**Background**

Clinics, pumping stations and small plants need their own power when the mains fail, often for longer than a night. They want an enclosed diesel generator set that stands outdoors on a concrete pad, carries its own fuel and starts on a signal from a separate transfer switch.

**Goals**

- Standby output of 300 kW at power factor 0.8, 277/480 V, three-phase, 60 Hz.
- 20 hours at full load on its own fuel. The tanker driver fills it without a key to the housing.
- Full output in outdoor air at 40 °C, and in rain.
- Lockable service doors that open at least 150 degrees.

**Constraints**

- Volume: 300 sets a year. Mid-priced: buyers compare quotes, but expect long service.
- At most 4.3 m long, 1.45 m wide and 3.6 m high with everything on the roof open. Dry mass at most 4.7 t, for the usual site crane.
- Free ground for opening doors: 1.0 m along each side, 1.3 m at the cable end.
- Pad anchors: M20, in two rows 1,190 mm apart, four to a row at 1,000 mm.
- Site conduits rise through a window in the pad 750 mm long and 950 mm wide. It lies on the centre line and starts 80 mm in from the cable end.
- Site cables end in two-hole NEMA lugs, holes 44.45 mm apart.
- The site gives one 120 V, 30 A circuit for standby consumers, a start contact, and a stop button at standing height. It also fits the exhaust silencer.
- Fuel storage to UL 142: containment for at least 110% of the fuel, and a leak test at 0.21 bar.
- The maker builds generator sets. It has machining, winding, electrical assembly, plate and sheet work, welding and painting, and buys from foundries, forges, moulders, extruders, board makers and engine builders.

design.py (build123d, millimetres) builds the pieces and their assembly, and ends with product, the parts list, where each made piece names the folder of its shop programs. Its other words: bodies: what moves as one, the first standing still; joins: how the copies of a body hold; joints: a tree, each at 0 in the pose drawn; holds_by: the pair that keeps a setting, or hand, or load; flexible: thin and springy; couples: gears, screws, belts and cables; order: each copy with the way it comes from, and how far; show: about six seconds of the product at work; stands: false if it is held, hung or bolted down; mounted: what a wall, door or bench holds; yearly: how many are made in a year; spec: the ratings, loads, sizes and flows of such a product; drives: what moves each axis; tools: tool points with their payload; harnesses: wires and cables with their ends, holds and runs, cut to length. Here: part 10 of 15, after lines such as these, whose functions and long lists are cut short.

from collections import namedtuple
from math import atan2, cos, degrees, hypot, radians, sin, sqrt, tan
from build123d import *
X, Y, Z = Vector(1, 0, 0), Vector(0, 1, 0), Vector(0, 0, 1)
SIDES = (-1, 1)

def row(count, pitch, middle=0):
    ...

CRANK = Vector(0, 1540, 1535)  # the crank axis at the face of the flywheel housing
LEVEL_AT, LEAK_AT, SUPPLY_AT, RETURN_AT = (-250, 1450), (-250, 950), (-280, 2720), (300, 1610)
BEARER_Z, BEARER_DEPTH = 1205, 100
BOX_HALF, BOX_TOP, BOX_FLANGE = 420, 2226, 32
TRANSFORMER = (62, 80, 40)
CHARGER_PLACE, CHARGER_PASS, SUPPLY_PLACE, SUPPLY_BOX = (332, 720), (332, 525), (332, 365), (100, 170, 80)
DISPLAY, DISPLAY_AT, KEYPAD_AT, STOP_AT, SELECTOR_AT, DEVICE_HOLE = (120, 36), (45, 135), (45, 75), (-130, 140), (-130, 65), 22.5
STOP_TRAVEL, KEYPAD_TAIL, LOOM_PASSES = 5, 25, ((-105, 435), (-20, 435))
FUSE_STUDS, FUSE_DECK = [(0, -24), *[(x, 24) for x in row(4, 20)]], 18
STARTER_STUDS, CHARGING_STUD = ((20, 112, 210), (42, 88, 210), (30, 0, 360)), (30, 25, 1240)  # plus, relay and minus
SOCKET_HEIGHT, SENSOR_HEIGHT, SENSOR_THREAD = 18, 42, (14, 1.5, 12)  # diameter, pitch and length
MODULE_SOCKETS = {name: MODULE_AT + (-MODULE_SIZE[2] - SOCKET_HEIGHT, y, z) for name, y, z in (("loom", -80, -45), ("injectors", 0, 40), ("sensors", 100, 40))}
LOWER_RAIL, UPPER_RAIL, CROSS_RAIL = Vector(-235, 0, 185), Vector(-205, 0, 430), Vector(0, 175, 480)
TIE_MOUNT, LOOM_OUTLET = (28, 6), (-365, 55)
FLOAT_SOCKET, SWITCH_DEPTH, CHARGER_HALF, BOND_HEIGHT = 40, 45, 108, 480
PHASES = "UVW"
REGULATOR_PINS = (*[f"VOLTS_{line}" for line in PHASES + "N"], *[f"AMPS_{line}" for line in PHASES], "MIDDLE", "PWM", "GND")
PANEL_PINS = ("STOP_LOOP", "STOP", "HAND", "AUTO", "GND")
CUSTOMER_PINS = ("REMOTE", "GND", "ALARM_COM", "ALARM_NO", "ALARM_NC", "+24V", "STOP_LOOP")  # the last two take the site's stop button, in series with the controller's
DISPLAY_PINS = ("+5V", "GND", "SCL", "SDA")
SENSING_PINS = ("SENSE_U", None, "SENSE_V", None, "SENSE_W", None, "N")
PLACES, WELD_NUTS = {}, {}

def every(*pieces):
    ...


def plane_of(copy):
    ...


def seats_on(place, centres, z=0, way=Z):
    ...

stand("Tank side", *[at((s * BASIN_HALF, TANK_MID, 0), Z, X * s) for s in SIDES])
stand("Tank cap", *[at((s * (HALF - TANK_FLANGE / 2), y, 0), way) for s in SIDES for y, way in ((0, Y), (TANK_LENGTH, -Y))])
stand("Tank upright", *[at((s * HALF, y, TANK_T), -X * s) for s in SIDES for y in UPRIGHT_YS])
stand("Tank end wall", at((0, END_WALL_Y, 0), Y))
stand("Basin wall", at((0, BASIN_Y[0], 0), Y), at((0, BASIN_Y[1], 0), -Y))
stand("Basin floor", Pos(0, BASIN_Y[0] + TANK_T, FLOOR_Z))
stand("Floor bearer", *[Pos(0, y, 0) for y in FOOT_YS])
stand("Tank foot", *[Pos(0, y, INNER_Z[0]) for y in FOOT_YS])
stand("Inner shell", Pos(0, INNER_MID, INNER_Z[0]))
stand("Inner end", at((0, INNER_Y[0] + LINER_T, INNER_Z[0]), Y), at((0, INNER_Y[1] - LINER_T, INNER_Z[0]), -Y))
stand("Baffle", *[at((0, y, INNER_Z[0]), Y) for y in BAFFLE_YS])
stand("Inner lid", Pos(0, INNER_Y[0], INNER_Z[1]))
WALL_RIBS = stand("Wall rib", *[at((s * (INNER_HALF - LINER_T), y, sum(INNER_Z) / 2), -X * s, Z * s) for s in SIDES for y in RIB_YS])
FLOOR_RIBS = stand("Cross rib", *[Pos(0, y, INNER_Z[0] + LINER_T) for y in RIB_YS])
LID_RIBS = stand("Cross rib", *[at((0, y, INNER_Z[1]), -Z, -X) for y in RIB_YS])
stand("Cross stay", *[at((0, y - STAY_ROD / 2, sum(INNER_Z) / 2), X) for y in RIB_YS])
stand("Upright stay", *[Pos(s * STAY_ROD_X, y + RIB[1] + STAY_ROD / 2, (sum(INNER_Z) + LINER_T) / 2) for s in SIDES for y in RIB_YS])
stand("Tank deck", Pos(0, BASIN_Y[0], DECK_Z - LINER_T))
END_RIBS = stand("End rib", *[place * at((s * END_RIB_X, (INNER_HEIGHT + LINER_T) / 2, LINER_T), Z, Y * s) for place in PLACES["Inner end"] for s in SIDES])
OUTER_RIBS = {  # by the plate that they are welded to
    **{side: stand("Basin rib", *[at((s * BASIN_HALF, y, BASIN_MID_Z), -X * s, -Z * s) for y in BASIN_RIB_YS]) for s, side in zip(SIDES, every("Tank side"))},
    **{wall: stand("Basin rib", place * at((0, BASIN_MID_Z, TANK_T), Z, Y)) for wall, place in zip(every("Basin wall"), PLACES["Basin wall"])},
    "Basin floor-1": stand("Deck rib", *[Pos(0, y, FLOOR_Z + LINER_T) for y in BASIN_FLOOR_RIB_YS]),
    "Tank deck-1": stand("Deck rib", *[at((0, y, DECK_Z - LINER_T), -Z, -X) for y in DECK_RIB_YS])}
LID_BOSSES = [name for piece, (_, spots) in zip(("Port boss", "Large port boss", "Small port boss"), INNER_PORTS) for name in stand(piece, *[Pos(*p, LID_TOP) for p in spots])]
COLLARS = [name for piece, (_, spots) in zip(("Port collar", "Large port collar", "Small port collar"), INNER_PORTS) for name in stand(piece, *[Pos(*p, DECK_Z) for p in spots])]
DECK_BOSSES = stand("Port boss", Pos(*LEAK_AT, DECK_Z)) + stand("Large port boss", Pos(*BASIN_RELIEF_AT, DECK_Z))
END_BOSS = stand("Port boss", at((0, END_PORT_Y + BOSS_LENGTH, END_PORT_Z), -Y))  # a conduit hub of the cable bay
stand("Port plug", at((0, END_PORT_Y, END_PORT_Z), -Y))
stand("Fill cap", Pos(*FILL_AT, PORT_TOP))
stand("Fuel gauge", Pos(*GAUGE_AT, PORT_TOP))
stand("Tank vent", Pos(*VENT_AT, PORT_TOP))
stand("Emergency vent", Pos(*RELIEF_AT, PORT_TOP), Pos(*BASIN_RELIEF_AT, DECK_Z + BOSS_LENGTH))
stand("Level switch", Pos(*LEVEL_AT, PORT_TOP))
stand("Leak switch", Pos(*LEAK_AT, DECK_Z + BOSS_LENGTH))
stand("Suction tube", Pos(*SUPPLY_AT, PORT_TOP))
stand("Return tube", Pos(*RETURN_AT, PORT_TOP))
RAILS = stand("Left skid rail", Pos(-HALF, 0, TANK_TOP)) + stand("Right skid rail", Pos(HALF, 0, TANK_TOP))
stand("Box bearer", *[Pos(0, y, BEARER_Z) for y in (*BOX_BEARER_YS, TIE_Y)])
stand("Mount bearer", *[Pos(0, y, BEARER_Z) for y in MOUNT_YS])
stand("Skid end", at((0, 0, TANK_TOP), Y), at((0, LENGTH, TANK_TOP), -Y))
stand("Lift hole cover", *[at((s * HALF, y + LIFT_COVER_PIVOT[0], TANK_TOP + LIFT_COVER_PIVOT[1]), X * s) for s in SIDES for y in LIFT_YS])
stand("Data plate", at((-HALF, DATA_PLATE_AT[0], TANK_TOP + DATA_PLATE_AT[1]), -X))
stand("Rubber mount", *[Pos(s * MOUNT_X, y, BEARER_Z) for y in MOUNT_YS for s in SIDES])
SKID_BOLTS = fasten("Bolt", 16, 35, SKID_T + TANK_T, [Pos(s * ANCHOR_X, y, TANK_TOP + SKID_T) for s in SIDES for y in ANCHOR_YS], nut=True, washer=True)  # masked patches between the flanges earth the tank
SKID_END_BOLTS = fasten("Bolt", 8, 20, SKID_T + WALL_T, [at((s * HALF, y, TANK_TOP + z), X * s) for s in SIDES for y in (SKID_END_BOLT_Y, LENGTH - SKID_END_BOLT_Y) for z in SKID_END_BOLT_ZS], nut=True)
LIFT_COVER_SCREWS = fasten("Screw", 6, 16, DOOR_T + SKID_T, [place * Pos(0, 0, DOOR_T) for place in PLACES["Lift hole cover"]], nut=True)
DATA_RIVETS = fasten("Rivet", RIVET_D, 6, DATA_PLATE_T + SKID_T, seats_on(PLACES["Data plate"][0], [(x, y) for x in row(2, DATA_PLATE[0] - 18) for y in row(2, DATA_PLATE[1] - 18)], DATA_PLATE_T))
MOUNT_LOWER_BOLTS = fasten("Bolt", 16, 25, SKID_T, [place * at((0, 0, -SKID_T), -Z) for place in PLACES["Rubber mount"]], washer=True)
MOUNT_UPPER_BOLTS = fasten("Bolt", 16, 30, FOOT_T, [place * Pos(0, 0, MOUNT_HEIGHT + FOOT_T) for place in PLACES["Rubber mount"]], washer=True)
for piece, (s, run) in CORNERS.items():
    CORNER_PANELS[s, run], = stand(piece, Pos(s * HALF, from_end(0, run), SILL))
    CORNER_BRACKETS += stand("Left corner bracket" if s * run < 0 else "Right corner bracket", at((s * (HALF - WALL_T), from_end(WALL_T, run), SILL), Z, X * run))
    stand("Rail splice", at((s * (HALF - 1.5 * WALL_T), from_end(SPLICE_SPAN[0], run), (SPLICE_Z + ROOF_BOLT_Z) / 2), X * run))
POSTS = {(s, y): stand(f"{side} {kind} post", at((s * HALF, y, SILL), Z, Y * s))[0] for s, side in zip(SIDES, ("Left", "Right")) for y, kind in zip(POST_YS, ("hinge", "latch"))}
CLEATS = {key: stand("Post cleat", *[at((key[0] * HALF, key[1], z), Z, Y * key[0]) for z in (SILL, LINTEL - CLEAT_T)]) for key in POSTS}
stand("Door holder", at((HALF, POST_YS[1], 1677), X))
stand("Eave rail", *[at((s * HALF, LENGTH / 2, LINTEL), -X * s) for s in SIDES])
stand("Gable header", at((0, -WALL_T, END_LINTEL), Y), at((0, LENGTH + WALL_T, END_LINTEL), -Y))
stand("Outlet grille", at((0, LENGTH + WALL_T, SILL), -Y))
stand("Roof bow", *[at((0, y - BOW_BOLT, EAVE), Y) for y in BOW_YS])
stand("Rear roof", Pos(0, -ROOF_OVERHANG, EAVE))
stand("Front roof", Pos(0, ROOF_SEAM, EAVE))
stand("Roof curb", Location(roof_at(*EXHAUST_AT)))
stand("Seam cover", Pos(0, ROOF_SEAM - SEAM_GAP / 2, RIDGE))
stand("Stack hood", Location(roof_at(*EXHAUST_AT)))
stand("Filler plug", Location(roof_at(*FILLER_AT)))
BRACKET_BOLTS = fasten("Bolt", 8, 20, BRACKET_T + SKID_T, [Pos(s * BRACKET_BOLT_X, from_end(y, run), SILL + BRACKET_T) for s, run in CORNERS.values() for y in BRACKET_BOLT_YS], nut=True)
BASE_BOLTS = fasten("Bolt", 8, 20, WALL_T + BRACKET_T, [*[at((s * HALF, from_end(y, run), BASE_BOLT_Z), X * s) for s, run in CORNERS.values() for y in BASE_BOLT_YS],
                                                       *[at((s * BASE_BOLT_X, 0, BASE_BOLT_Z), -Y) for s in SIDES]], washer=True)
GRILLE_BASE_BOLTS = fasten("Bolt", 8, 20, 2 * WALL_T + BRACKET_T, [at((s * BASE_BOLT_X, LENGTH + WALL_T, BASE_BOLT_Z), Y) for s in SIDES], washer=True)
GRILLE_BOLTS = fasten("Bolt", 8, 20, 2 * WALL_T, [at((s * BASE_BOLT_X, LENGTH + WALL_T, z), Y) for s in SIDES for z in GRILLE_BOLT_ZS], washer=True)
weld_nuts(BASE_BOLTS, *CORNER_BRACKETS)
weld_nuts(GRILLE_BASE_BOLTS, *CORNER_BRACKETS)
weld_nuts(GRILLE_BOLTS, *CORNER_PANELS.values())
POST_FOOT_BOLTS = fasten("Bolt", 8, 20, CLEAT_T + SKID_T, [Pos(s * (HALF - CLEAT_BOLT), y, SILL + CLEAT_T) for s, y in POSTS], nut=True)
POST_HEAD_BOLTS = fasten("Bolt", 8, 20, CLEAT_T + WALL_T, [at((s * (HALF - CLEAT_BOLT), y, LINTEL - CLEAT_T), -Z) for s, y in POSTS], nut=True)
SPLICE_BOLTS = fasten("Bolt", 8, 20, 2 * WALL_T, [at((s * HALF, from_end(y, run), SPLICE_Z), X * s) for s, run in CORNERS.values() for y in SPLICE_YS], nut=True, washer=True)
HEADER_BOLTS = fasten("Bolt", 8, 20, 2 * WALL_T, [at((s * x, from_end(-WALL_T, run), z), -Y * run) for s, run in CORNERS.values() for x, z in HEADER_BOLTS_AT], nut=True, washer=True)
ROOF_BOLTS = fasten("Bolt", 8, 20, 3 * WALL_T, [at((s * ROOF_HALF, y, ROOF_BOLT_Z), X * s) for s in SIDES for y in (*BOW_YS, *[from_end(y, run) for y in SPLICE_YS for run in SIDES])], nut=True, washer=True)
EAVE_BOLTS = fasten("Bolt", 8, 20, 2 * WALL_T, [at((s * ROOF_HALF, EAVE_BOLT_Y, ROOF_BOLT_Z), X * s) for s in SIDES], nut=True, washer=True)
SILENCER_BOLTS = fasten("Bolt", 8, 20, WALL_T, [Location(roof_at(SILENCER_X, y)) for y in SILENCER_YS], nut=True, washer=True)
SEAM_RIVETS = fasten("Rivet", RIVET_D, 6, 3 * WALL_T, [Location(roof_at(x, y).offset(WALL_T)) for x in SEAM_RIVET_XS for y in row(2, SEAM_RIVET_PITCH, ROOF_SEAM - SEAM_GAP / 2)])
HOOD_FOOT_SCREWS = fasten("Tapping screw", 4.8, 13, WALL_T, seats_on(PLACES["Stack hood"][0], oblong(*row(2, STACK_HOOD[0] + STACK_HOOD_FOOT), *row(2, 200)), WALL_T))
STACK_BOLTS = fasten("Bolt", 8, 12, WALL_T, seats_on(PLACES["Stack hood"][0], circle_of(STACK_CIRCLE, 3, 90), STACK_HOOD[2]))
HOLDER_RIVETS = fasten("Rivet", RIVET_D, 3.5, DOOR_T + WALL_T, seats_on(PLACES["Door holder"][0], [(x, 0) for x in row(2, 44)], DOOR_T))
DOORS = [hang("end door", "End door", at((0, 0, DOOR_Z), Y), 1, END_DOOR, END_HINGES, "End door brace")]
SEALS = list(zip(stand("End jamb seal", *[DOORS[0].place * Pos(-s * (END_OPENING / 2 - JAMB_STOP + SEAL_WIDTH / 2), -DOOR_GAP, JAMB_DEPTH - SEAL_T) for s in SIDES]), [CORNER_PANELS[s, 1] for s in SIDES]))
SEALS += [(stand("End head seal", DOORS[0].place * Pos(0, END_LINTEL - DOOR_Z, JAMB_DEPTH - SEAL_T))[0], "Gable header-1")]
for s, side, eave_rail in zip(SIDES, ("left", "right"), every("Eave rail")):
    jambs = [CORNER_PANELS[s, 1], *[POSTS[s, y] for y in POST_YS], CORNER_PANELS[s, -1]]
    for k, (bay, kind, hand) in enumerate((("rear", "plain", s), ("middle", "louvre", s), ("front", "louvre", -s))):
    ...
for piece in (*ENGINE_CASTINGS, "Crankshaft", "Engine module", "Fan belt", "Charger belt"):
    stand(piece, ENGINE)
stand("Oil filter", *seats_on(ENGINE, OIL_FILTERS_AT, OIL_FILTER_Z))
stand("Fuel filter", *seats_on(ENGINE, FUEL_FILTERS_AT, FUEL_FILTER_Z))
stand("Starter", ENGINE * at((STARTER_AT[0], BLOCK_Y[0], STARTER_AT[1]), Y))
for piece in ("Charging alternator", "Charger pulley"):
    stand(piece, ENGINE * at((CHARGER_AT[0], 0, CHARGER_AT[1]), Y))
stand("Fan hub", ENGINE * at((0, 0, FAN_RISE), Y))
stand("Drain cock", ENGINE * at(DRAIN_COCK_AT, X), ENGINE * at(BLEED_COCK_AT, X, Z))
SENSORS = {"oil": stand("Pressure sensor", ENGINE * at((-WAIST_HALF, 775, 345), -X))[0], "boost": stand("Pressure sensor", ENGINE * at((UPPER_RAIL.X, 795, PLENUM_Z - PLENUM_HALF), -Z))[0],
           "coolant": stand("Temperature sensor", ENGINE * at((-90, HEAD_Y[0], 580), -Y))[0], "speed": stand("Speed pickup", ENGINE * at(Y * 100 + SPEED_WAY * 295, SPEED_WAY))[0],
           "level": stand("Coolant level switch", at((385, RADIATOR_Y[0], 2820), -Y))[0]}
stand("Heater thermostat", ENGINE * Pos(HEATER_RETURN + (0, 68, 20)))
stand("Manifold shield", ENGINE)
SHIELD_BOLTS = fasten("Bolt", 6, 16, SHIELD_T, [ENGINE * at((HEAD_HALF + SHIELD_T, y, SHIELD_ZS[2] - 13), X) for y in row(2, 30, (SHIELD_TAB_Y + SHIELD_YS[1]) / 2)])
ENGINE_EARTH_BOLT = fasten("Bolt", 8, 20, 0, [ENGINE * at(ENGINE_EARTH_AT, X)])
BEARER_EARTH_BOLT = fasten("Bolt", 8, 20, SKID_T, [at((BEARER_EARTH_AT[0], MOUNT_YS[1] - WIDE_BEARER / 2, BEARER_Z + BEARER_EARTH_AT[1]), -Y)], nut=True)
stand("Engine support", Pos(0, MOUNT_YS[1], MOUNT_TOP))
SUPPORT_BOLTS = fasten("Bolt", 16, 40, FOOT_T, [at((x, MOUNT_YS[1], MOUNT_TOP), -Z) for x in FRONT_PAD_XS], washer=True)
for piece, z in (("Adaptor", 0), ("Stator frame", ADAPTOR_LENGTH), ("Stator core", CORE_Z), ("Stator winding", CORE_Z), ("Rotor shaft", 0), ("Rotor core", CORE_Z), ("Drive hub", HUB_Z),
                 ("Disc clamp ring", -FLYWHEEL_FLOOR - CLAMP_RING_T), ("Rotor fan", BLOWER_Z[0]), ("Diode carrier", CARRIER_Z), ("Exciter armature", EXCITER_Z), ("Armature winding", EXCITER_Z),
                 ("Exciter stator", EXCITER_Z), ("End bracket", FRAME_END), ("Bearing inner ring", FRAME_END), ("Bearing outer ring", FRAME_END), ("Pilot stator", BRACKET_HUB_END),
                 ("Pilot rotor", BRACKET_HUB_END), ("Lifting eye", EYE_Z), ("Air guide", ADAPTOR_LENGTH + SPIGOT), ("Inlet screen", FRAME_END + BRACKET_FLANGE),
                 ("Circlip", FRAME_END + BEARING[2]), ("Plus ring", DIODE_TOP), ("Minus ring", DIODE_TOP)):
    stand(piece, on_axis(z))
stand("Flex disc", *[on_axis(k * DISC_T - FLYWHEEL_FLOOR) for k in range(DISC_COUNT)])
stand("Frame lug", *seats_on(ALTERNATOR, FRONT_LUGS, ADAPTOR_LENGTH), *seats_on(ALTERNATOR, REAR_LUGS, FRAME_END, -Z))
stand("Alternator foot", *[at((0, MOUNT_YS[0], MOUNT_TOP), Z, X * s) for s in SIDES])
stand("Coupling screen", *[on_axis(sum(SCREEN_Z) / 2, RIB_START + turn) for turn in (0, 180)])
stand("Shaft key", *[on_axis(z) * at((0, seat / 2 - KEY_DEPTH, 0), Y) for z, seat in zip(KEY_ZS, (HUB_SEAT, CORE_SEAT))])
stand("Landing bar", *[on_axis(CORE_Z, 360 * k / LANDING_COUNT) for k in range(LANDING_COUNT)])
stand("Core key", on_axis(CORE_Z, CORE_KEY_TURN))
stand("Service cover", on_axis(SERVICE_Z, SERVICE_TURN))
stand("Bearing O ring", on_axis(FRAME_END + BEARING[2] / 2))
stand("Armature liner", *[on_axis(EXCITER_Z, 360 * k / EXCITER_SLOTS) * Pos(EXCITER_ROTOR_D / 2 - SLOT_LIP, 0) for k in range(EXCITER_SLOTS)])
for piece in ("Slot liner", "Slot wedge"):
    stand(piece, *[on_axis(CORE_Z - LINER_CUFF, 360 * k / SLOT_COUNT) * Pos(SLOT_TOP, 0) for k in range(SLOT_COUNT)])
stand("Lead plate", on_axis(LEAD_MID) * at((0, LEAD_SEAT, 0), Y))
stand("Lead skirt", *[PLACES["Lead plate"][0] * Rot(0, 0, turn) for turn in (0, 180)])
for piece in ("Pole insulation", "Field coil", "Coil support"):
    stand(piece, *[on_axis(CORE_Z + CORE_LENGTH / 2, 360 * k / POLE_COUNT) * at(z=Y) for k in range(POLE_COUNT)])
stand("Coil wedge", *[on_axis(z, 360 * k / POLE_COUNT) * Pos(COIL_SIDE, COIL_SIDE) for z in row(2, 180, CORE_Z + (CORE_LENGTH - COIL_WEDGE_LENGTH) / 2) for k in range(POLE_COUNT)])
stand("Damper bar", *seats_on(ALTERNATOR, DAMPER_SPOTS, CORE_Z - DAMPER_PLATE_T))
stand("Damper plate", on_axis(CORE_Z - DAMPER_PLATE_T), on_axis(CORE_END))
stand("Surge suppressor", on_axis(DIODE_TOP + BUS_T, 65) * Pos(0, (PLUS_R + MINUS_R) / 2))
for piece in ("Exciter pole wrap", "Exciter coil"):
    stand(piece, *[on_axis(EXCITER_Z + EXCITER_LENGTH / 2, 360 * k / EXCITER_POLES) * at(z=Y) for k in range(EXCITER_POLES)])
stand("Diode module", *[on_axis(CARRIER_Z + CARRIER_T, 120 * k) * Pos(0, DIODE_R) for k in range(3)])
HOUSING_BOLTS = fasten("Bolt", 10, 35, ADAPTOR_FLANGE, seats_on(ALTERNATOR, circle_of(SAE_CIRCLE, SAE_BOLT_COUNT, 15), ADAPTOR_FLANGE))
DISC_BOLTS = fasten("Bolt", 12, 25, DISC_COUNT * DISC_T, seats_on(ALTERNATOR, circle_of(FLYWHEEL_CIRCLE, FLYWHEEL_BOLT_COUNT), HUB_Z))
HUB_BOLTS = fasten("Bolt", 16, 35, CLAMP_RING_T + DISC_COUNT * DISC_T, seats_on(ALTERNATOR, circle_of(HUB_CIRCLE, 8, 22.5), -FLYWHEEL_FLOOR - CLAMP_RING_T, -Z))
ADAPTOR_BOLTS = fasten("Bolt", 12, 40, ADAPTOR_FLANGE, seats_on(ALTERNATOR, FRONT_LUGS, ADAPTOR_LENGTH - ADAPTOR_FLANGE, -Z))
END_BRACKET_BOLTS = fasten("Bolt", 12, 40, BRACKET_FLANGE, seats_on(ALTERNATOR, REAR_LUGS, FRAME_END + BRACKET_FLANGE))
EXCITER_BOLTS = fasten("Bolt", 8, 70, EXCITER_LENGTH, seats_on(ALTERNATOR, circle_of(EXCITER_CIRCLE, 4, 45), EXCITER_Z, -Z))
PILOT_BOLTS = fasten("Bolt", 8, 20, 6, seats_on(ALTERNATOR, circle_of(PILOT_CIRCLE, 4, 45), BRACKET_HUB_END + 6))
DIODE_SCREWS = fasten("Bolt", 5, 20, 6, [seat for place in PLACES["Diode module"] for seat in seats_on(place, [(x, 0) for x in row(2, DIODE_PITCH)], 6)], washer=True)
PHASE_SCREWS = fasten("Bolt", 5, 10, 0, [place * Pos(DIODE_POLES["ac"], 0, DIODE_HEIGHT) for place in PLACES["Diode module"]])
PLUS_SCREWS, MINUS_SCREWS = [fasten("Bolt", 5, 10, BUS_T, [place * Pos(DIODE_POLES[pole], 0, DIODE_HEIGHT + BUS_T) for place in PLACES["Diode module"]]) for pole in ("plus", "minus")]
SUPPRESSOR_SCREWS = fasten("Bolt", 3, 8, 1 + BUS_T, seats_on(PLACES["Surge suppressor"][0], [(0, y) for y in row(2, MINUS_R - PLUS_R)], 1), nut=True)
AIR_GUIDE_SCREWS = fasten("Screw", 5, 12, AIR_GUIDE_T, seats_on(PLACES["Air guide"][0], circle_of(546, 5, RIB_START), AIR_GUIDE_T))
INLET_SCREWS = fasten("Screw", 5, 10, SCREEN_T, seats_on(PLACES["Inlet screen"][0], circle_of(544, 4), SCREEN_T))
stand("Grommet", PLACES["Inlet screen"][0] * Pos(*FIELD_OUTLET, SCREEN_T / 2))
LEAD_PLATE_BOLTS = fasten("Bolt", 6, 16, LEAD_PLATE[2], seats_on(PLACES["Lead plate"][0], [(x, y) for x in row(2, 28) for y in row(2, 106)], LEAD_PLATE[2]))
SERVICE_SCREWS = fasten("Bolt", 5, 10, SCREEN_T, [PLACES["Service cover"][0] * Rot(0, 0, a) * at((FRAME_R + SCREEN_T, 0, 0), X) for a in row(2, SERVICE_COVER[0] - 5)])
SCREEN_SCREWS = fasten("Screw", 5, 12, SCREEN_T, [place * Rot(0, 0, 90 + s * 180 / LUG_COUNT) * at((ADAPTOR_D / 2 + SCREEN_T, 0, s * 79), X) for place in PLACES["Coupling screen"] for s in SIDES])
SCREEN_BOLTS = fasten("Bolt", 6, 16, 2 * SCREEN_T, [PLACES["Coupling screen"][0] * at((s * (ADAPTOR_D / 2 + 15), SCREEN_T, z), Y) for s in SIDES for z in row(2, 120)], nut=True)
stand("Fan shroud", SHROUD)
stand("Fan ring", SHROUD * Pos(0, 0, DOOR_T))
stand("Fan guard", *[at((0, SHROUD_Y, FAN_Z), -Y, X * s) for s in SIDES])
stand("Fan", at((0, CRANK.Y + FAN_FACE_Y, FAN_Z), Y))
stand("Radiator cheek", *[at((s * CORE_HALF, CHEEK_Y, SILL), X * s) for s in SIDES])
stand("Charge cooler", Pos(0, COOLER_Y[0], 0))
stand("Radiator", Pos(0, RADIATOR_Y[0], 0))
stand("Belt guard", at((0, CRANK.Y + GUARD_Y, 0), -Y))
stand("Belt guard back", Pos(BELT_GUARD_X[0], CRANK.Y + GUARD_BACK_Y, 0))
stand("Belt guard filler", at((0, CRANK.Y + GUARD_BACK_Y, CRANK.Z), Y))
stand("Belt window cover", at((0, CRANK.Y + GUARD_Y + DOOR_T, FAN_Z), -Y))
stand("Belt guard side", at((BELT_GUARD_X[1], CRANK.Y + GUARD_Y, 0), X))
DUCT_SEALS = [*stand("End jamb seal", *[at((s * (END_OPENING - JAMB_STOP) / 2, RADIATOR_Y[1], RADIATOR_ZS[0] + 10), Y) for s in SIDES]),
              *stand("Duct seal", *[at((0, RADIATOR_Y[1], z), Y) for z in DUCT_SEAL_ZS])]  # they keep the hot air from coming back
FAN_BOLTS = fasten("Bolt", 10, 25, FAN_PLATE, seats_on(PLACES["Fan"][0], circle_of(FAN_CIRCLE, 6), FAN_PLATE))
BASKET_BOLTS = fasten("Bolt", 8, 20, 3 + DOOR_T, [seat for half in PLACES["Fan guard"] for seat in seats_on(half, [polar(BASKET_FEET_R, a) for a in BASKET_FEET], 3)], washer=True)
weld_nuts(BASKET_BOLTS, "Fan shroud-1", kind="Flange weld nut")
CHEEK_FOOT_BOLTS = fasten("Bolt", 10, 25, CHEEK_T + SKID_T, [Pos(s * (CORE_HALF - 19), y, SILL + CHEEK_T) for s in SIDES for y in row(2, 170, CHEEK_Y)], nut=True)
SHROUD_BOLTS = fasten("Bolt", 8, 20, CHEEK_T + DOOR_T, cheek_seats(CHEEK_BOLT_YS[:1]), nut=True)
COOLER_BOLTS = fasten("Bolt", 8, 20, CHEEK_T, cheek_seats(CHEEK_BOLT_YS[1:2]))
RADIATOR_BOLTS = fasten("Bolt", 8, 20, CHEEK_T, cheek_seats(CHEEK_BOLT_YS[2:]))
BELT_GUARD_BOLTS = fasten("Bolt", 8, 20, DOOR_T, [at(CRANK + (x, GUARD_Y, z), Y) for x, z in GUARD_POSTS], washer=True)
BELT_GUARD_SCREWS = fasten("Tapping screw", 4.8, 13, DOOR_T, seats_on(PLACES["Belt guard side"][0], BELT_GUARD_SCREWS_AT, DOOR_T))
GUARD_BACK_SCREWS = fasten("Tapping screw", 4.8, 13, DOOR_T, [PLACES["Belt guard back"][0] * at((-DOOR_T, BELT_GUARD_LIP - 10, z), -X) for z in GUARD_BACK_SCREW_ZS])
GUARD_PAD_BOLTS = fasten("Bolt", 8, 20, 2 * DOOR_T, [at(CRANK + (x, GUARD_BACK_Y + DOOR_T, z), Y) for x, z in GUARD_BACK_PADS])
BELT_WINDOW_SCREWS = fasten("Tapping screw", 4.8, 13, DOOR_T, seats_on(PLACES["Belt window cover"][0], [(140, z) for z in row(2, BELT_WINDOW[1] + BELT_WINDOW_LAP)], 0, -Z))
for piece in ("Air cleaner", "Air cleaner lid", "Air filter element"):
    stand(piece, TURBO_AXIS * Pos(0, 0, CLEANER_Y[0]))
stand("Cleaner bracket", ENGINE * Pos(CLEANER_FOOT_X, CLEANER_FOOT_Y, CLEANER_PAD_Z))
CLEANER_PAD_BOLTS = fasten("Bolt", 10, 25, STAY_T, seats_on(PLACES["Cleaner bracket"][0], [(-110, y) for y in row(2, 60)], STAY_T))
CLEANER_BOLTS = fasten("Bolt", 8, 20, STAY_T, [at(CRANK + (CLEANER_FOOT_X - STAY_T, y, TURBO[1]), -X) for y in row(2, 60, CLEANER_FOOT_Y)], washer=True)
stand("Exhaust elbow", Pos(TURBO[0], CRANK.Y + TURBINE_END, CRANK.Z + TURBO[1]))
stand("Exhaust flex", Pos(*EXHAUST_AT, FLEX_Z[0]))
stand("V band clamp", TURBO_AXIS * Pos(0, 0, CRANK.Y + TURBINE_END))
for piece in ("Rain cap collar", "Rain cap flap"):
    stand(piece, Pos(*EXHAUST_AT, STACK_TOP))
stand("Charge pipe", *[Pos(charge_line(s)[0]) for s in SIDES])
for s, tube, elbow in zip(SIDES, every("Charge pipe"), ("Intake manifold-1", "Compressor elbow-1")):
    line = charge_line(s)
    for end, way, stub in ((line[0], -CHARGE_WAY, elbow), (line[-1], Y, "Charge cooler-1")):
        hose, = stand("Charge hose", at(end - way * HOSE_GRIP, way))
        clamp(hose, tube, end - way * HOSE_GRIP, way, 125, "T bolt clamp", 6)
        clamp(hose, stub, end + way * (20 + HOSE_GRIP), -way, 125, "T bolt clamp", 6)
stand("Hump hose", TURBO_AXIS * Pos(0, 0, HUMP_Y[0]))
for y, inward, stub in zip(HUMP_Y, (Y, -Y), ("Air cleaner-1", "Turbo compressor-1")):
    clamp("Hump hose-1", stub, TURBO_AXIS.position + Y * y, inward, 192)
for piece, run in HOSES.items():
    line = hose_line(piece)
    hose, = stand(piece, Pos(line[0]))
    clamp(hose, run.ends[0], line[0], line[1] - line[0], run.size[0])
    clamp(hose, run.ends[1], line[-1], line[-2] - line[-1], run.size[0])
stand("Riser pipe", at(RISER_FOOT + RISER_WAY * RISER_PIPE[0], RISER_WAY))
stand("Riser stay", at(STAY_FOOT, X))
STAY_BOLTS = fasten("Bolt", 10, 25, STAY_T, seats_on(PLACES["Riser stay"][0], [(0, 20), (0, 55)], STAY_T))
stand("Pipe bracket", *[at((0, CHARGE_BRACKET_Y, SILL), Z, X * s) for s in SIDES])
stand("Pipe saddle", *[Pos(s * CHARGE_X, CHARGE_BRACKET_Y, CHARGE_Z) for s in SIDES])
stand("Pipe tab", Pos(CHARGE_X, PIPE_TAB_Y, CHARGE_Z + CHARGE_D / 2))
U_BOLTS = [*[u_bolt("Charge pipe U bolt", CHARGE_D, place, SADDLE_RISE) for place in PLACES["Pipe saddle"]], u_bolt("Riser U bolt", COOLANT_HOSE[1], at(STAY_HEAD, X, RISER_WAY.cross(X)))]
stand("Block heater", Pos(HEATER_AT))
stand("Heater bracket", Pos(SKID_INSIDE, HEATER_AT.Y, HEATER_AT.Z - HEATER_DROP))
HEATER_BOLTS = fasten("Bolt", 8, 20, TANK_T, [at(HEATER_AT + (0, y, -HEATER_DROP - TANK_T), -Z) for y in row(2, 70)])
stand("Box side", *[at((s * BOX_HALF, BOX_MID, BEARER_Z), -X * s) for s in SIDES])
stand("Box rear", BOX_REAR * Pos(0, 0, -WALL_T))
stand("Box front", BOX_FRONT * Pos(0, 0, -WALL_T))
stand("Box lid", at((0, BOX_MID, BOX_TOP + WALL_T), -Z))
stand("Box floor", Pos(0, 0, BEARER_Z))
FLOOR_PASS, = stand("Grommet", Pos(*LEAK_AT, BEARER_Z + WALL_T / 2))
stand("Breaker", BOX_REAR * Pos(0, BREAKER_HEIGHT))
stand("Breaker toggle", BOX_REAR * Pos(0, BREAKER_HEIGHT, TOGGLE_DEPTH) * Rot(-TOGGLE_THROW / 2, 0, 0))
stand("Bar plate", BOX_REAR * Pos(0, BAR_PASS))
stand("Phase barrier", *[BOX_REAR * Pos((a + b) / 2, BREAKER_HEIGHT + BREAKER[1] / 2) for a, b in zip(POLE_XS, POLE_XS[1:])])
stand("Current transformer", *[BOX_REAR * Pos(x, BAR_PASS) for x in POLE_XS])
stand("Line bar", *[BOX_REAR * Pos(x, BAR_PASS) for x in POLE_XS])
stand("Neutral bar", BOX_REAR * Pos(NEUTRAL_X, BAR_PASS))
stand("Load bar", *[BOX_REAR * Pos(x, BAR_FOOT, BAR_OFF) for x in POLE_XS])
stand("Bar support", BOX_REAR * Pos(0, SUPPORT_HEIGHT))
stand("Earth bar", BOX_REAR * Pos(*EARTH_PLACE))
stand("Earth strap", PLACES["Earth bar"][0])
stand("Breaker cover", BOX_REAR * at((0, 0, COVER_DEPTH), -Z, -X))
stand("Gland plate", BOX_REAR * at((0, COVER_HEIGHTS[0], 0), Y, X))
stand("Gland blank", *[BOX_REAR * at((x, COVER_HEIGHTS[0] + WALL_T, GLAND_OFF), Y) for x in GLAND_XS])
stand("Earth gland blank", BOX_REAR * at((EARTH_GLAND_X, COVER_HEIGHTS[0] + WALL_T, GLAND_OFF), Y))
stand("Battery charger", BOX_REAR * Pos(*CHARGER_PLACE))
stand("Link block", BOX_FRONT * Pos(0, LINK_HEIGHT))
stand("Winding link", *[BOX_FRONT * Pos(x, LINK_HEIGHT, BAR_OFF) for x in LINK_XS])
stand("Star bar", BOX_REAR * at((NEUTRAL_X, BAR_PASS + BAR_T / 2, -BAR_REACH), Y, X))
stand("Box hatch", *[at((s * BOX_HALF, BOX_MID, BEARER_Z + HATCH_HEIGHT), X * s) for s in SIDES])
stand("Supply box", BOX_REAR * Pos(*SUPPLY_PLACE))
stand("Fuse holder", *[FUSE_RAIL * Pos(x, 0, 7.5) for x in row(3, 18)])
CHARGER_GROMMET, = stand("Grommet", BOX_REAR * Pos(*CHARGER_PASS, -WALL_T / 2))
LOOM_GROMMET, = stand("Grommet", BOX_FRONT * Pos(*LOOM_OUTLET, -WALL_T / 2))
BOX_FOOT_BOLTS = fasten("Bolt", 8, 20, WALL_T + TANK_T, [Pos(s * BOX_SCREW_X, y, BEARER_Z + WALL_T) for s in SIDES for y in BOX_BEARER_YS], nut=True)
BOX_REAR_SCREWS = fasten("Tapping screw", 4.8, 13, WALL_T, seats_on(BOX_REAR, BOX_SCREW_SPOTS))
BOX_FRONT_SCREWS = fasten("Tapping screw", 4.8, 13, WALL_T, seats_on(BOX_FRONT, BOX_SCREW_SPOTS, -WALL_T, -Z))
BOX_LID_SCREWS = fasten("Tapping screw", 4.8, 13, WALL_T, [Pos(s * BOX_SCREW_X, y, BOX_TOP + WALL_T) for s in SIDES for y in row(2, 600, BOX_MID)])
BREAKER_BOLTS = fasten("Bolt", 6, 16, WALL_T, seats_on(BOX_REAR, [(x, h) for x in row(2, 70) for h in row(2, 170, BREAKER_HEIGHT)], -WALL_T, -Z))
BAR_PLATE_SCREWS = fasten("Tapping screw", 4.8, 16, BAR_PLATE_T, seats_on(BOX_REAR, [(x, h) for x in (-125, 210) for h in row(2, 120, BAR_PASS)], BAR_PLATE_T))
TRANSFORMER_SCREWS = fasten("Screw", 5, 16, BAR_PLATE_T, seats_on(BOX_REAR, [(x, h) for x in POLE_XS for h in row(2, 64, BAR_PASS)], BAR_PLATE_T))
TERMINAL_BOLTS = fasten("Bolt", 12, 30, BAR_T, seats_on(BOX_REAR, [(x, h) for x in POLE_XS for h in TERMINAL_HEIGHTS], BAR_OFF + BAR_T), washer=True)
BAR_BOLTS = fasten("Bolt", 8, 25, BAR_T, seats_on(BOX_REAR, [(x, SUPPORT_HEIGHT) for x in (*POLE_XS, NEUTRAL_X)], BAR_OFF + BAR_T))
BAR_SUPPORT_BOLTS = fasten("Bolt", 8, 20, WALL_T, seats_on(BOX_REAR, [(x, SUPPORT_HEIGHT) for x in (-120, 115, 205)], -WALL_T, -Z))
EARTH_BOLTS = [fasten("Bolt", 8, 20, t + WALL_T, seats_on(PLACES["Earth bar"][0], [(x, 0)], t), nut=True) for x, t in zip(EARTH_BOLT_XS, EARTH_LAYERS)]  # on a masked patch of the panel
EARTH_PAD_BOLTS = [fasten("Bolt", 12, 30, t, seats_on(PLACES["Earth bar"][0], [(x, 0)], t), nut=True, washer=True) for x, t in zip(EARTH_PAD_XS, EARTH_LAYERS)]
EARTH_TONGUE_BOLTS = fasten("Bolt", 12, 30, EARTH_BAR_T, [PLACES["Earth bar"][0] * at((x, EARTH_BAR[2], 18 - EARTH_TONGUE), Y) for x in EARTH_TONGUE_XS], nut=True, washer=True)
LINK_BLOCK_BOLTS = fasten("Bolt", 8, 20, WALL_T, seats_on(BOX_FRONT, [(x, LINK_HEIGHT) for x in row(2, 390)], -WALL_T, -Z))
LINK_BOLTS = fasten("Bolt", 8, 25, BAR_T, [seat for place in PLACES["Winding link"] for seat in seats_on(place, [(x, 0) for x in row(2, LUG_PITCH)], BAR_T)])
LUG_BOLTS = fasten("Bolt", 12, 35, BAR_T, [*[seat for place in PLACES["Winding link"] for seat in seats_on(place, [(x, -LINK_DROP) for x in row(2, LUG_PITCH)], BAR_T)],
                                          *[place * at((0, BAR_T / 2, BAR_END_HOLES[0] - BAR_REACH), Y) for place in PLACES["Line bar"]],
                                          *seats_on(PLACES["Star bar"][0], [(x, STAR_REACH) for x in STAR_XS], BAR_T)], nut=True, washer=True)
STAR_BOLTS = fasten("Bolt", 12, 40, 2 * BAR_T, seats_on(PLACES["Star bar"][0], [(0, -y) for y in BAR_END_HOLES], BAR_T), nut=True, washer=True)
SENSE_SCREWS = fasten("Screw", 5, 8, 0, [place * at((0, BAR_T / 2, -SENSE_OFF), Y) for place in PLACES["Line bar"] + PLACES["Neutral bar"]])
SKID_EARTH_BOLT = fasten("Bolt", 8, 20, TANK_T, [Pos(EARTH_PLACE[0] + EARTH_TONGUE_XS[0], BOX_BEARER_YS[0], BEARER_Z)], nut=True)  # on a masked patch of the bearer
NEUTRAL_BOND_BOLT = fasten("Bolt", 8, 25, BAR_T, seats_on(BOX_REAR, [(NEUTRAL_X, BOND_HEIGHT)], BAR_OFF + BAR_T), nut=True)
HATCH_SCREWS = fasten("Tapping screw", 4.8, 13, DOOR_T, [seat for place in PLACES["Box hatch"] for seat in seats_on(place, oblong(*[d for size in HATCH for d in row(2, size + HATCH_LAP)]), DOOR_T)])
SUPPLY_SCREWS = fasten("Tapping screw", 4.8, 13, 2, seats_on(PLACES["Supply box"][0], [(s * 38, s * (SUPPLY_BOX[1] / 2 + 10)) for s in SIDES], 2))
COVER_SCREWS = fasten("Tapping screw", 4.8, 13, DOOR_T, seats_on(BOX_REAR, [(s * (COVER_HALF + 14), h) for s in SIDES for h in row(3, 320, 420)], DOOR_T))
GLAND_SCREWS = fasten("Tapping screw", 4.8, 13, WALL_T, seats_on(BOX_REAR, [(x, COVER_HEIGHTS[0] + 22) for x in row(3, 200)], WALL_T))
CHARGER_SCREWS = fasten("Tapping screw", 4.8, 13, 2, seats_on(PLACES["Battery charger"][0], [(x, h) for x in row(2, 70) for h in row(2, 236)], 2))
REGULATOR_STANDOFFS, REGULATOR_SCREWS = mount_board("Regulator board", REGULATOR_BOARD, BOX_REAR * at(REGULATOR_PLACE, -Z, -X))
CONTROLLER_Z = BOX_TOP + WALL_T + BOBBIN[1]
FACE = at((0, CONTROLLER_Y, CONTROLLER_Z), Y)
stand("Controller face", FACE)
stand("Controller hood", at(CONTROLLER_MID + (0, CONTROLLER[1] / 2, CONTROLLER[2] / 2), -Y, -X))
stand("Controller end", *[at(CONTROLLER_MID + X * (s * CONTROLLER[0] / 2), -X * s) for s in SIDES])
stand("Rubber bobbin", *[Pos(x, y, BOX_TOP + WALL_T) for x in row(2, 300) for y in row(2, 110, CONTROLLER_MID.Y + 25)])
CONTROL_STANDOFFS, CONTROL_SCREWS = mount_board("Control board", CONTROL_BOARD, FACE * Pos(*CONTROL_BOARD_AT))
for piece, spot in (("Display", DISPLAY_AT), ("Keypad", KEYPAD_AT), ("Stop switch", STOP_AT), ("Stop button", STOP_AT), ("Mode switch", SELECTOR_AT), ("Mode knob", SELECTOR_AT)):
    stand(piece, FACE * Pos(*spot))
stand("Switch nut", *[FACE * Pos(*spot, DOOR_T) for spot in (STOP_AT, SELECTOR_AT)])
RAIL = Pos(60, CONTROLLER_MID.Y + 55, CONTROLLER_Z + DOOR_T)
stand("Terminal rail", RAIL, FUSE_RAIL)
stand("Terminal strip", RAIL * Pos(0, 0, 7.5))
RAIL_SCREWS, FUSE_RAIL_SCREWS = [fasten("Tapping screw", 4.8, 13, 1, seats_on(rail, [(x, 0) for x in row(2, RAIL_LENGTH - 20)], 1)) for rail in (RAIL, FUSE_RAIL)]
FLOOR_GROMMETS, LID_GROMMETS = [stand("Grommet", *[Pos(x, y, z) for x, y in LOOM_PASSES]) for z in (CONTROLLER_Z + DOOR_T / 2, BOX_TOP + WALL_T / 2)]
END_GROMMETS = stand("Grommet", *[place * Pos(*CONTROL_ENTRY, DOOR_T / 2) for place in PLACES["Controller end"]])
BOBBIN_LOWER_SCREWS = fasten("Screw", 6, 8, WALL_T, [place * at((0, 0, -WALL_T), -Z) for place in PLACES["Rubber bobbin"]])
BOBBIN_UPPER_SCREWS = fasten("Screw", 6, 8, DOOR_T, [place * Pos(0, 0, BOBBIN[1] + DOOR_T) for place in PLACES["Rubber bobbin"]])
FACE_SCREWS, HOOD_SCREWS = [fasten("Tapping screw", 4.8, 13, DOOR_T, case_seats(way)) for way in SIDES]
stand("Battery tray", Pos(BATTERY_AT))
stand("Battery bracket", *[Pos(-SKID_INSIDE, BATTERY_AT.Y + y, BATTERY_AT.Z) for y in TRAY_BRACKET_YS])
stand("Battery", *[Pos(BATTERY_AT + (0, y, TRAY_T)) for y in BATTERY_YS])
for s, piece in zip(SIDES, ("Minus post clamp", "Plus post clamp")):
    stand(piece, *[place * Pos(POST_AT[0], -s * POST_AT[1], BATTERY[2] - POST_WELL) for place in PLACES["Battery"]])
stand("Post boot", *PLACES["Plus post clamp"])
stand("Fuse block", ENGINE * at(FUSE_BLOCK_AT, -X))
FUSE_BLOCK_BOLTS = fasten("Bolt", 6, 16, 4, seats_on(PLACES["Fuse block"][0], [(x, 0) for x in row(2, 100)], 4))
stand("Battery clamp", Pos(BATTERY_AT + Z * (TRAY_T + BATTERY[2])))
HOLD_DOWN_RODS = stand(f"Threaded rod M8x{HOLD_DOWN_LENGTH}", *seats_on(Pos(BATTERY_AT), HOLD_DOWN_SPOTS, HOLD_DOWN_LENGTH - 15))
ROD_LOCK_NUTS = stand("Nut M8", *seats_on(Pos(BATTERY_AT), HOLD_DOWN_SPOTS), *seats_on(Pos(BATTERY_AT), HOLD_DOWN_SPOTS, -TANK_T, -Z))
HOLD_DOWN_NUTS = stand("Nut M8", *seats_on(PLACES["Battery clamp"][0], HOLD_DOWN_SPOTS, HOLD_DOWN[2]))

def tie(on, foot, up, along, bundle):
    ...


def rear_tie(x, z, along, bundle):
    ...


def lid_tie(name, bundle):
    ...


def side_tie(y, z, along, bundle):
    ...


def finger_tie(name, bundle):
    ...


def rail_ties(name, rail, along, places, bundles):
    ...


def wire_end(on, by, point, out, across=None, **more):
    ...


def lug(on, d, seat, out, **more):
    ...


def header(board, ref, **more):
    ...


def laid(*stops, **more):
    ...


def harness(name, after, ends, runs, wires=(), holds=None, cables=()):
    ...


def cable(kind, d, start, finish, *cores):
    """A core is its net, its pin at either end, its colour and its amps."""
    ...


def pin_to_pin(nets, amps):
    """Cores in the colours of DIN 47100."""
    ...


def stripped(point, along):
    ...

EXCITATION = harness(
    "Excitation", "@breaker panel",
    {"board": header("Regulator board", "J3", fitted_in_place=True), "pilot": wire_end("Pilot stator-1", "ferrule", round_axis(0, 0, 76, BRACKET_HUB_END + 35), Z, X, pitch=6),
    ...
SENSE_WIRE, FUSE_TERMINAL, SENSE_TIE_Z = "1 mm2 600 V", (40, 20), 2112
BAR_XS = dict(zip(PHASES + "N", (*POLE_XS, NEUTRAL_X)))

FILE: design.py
VOLTAGE_SENSING = harness(
    "Voltage sensing", "Star bar-1",
    {"board": header("Regulator board", "J1"), **{line: lug(bar, 5, seat, X) for line, bar, seat in zip(PHASES + "N", every("Line bar", "Neutral bar"), SENSE_SCREWS.seats)},
     **{f"{side}{line}": wire_end(holder, "ferrule", place.position + (s * FUSE_TERMINAL[0], FUSE_TERMINAL[1], 0), X * s)
        for line, holder, place in zip(PHASES, every("Fuse holder"), PLACES["Fuse holder"]) for side, s in zip(("out", "in"), SIDES)}},
    [*[laid(line, 145, (x + 42, 392, 2064), (x + 45, 358, 2110), f"over{line}") for line, x in BAR_XS.items()], laid("overN", 90, "overW", 70, "overV", 70, "overU"),
     *[laid("overU", length, f"in{line}") for line, length in zip(PHASES, (85, 95, 110))], laid("overU", 115, "neutral", 130, (-215, 385, 2090), "board"),
     *[laid(f"out{line}", length, "fused") for line, length in zip(PHASES, (70, 80, 95))], laid("fused", 140, (-262, 375, 2085), (-245, 405, 2068), "board", cover="ties")],
    [["N", "N.1", "board.7", f"{SENSE_WIRE} grey", 0.01],
     *[wire for k, (line, colour) in enumerate(zip(PHASES, ("brown", "orange", "yellow")))
       for wire in ([line, f"{line}.1", f"in{line}.1", f"{SENSE_WIRE} {colour}", 0.01], [SENSING_PINS[2 * k], f"out{line}.1", f"board.{2 * k + 1}", f"{SENSE_WIRE} {colour}", 0.01])]],
    {**{f"over{line}": rear_tie(x + 10, SENSE_TIE_Z, X, 6) for line, x in BAR_XS.items()}, "neutral": rear_tie(-165, 2080, X, 3), "fused": rear_tie(-265, SENSE_TIE_Z, Z, 6)})
CURRENT_SENSING = harness(
    "Current sensing", "Star bar-1",
    {"board": header("Regulator board", "J2"),
     **{line: wire_end(transformer, "ferrule", place.position + (0, 28, -TRANSFORMER[1] / 2), -Z, X, pitch=10) for line, transformer, place in zip(PHASES, every("Current transformer"), PLACES["Current transformer"])}},
    [laid("W", 105, "right"), laid("V", 105, "middle"), laid("U", 125, "left"), laid("right", 70, "middle", 100, "left", 150, (-190, 372, 1922), (-208, 412, 1940), "board")],
    holds={"right": rear_tie(10, 1925, X, 6), "middle": rear_tie(-60, 1925, X, 12), "left": rear_tie(-160, 1925, X, 13)},
    cables=[cable("2x1 twisted pair", 6.1, line, "board", (f"CT_{line}", 1, 2 * k + 1, "white", 3.8), ("MIDDLE", 2, 2 * k + 2, "black", 3.8)) for k, line in enumerate(PHASES)])

REGULATOR_CABLE = harness(
    "Regulator cable", "@box lid", {"controller": header("Control board", "J2"), "regulator": header("Regulator board", "J4")},
    [laid("controller", 340, (*LOOM_PASSES[1], CONTROLLER_Z + 15), (*LOOM_PASSES[1], BOX_TOP - 15), (-70, 470, 2175), "lid", 370, (-310, 490, 2170), (-290, 450, 2060), "regulator", cover="sleeve")],
    holds={"lid": lid_tie("regulator", 8.5)},
    cables=[cable("10x0.25 screened", 7.3, "controller", "regulator", *pin_to_pin(REGULATOR_PINS, 0.01))])


def behind_face(spot, depth):
    return (FACE * Pos(*spot, depth)).position


PANEL_CORES = [(net, k + 1, pin, colour, 0.05) for k, (net, pin, colour) in enumerate(zip(PANEL_PINS, (1, 2, 1, 3, 2), ("white", "brown", "white", "green", "brown")))]
CONTROLLER_WIRING = [
    harness("Panel switches", "Terminal strip-1",
            {"board": header("Control board", "J3"), **{name: wire_end(f"{name} switch-1", "ferrule", behind_face(spot, SWITCH_DEPTH), Y, X, pitch=6) for name, spot in (("Stop", STOP_AT), ("Mode", SELECTOR_AT))}},
            [laid("board", 115, (95, 420, 2388), "Stop"), laid("board", 145, (95, 425, 2345), "Mode")],
            cables=[cable("2x0.25", 3.8, "board", "Stop", *PANEL_CORES[:2]), cable("3x0.25", 4, "board", "Mode", *PANEL_CORES[2:])]),
    harness("Customer terminals", "Terminal strip-1", {"board": header("Control board", "J4"), "strip": wire_end("Terminal strip-1", "ferrule", RAIL.position + (0, -24, 24), -Y, -X, pitch=6.2)},
            [laid("board", 110, "strip")], cables=[cable("7x0.5", 6.8, "board", "strip", *pin_to_pin(CUSTOMER_PINS, 2))]),
    harness("Display leads", "Terminal strip-1",
            {"board": header("Control board", "J5"), "display": wire_end("Display-1", "lead", behind_face((DISPLAY_AT[0] + 20, DISPLAY_AT[1] + DISPLAY[1] / 2), 8), Z, X, pitch=2.5)},
            [laid("display", 100, (-65, 362, 2433), (-65, 392, 2428), "board")], cables=[cable("4x0.14", 3.7, "board", "display", *pin_to_pin(DISPLAY_PINS, 0.2))]),
    harness("Keypad tail", "Terminal strip-1", {"board": header("Control board", "J6"), "keypad": wire_end("Keypad-1", "lead", behind_face((KEYPAD_AT[0] + KEYPAD_TAIL, KEYPAD_AT[1]), 0), Y, X)},
            [laid("keypad", 90, (-70, 354, 2305), (-70, 353, 2280), (-70, 361, 2270), "board")], cables=[{"kind": "FFC 7-way 1.0 pitch", "from": "keypad", "to": "board", "amps": 0.01}]),
]

PLUS_STUD, RELAY_STUD, MINUS_STUD = [PLACES["Starter"][0] * Pos(*stud) for stud in STARTER_STUDS]
FUSE_INPUT, ALTERNATOR_FUSE, CHARGER_FUSE, MODULE_FUSE, CONTROLLER_FUSE = seats_on(PLACES["Fuse block"][0], FUSE_STUDS, FUSE_DECK)
ON_A_LUG, LOOM_D = Pos(0, 0, 4), 16
ENGINE_LOOM = harness(
    "Engine loom", "@box lid",
    {"controller": header("Control board", "J1", fitted_in_place=True), "module": wire_end("Engine module-1", "Deutsch 6", CRANK + MODULE_SOCKETS["loom"], -X, Y, exit=list(-Z)),
     "relay": lug("Starter-1", 5, RELAY_STUD, X), "minus": lug("Starter-1", 12, MINUS_STUD * ON_A_LUG, Z), "spread": stripped(CRANK + LOWER_RAIL + (0, 400, 11), Y),
     **{name: lug("Fuse block-1", 6, seat, Z) for name, seat in (("fuse1", CONTROLLER_FUSE), ("fuse2", MODULE_FUSE), ("fuse3", CHARGER_FUSE))},
     **{name.lower(): wire_end(f"{name} switch-1", "M12 4", PLACES[f"{name} switch"][0].position + Z * FLOAT_SOCKET, Z, X, keyed="by the branch's length", fitted_in_place=True) for name in ("Level", "Leak")},
     "charger": wire_end("Battery charger-1", "ferrule", (PLACES["Battery charger"][0] * Pos(0, -CHARGER_HALF, SUPPLY_BOX[2] / 2)).position, -Z, X, pitch=8)},
    [laid("controller", 300, (*LOOM_PASSES[0], CONTROLLER_Z + 15), (*LOOM_PASSES[0], BOX_TOP - 15), (-160, 440, 2180), "lid", 235, (-360, 415, 2190), "side1", 351, "side2", 351, "side3",
          265, (-405, 420, 1280), "side4", 301, "side5", 420, (LOOM_OUTLET[0], 1030, 1260), (LOOM_OUTLET[0], 1085, 1260), (-400, 1150, 1230), "bearer",
          595, (-395, 1370, 1270), (-345, 1500, 1490), "post", 260, (-275, 1690, 1715), "rail1", cover="braid"), laid("rail1", 110, "rail2", 50, "spread", 60, "rail3", 110, "rail4"),
     laid("spread", 90, "module", cover="braid"), laid("rail3", 280, (-240, 2035, 1680), (-235, 1985, 1608), "relay"),
     laid("rail3", 270, (-290, 2050, 1690), (-305, 2066, 1600), "minus", cover="braid"), *[laid("rail4", length, f"fuse{k + 1}") for k, length in enumerate((58, 80, 100))],
     laid("side5", 410, (-340, 930, 1280), *[(*LEAK_AT, BEARER_Z + rise) for rise in (30, -20)], "leak"), laid("bearer", 395, (-340, 1370, 1190), (-255, 1445, 1090), "level"),
     laid("charger", 420, (332, 305, 1735), (332, 350, 1728), (332, 360, 1580), "rear1", 301, "rear2", 301, "rear3", 145, (-385, 365, 1465), "side3")],
    [["BAT", "fuse1.1", "spread.1", "1.5 mm2 red", 4], ["GND", "minus.1", "spread.2", "1.5 mm2 black", 1], ["CRANK", "spread.3", "relay.1", "1.5 mm2 yellow", 2.4],
     ["CHARGE", "spread.4", "fuse3.1", "2.5 mm2 red", 10], ["GND", "spread.5", "minus.1", "2.5 mm2 black", 10],
     ["MODULE_BAT", "fuse2.1", "module.1", "AWG14 red", 8], ["GND", "minus.1", "module.2", "AWG14 black", 8]],
    {**{f"side{k + 1}": side_tie(385, z, Z, LOOM_D) for k, z in enumerate(row(3, -350, 1750))}, **{f"side{k + 4}": side_tie(y, BEARER_Z + LOOM_OUTLET[1], Y, LOOM_D) for k, y in enumerate((540, 840))},
     **{f"rear{k + 1}": rear_tie(x, 1485, X, 9) for k, x in enumerate(row(3, -300, -30))}, "bearer": tie("Mount bearer-1", (-410, 1230, BEARER_Z), Z, Y, LOOM_D),
     "lid": lid_tie("loom", LOOM_D), "post": finger_tie("loom", LOOM_D), **rail_ties("rail", LOWER_RAIL, Y, row(4, 110, 405), (LOOM_D, LOOM_D, 11, 8))},
    [cable("3x1.5", 7.1, "controller", "spread", ("BAT", 1, 1, "red", 4), ("GND", 6, 2, "black", 1), ("CRANK", 4, 3, "yellow", 2.4)),
     cable("2x2.5", 8.3, "charger", "spread", ("CHARGE", 1, 4, "red", 10), ("GND", 2, 5, "black", 10)),
     cable("4x0.5 twisted pair", 5.7, "controller", "module", ("CAN_H", 2, 4, "yellow", 0.05), ("CAN_L", 3, 5, "green", 0.05), ("RUN", 5, 3, "violet", 0.2)),
     *[cable("2x0.5", 5, "controller", name.lower(), (name, pin, 4, "brown", 0.01), ("GND", pin + 1, 1, "blue", 0.01)) for name, pin in (("LEVEL", 7), ("LEAK", 9))]])


def sensor_plug(sensor, ways):
    seat = plane_of(sensor)
    return wire_end(sensor, f"Superseal {ways}", seat.offset(SENSOR_HEIGHT).origin, seat.z_dir, seat.x_dir, keyed="by the branch's length")


SENSOR_PINS = {"oil": ("5V", "SIGNAL", "RETURN"), "boost": ("5V", "SIGNAL", "RETURN"), "coolant": ("SIGNAL", "RETURN"), "level": ("SIGNAL", "RETURN")}
SENSOR_COLOURS, INJECTOR_NETS = {"5V": "red", "SIGNAL": "white", "RETURN": "black"}, [*[f"INJECTOR_{k + 1}" for k in range(6)], "BANK_FRONT", "BANK_REAR"]
SENSOR_FIRST_PINS, WHEN_PIPED = {"oil": 1, "boost": 4, "coolant": 7, "level": 9}, {"after": "V band clamp-1"}
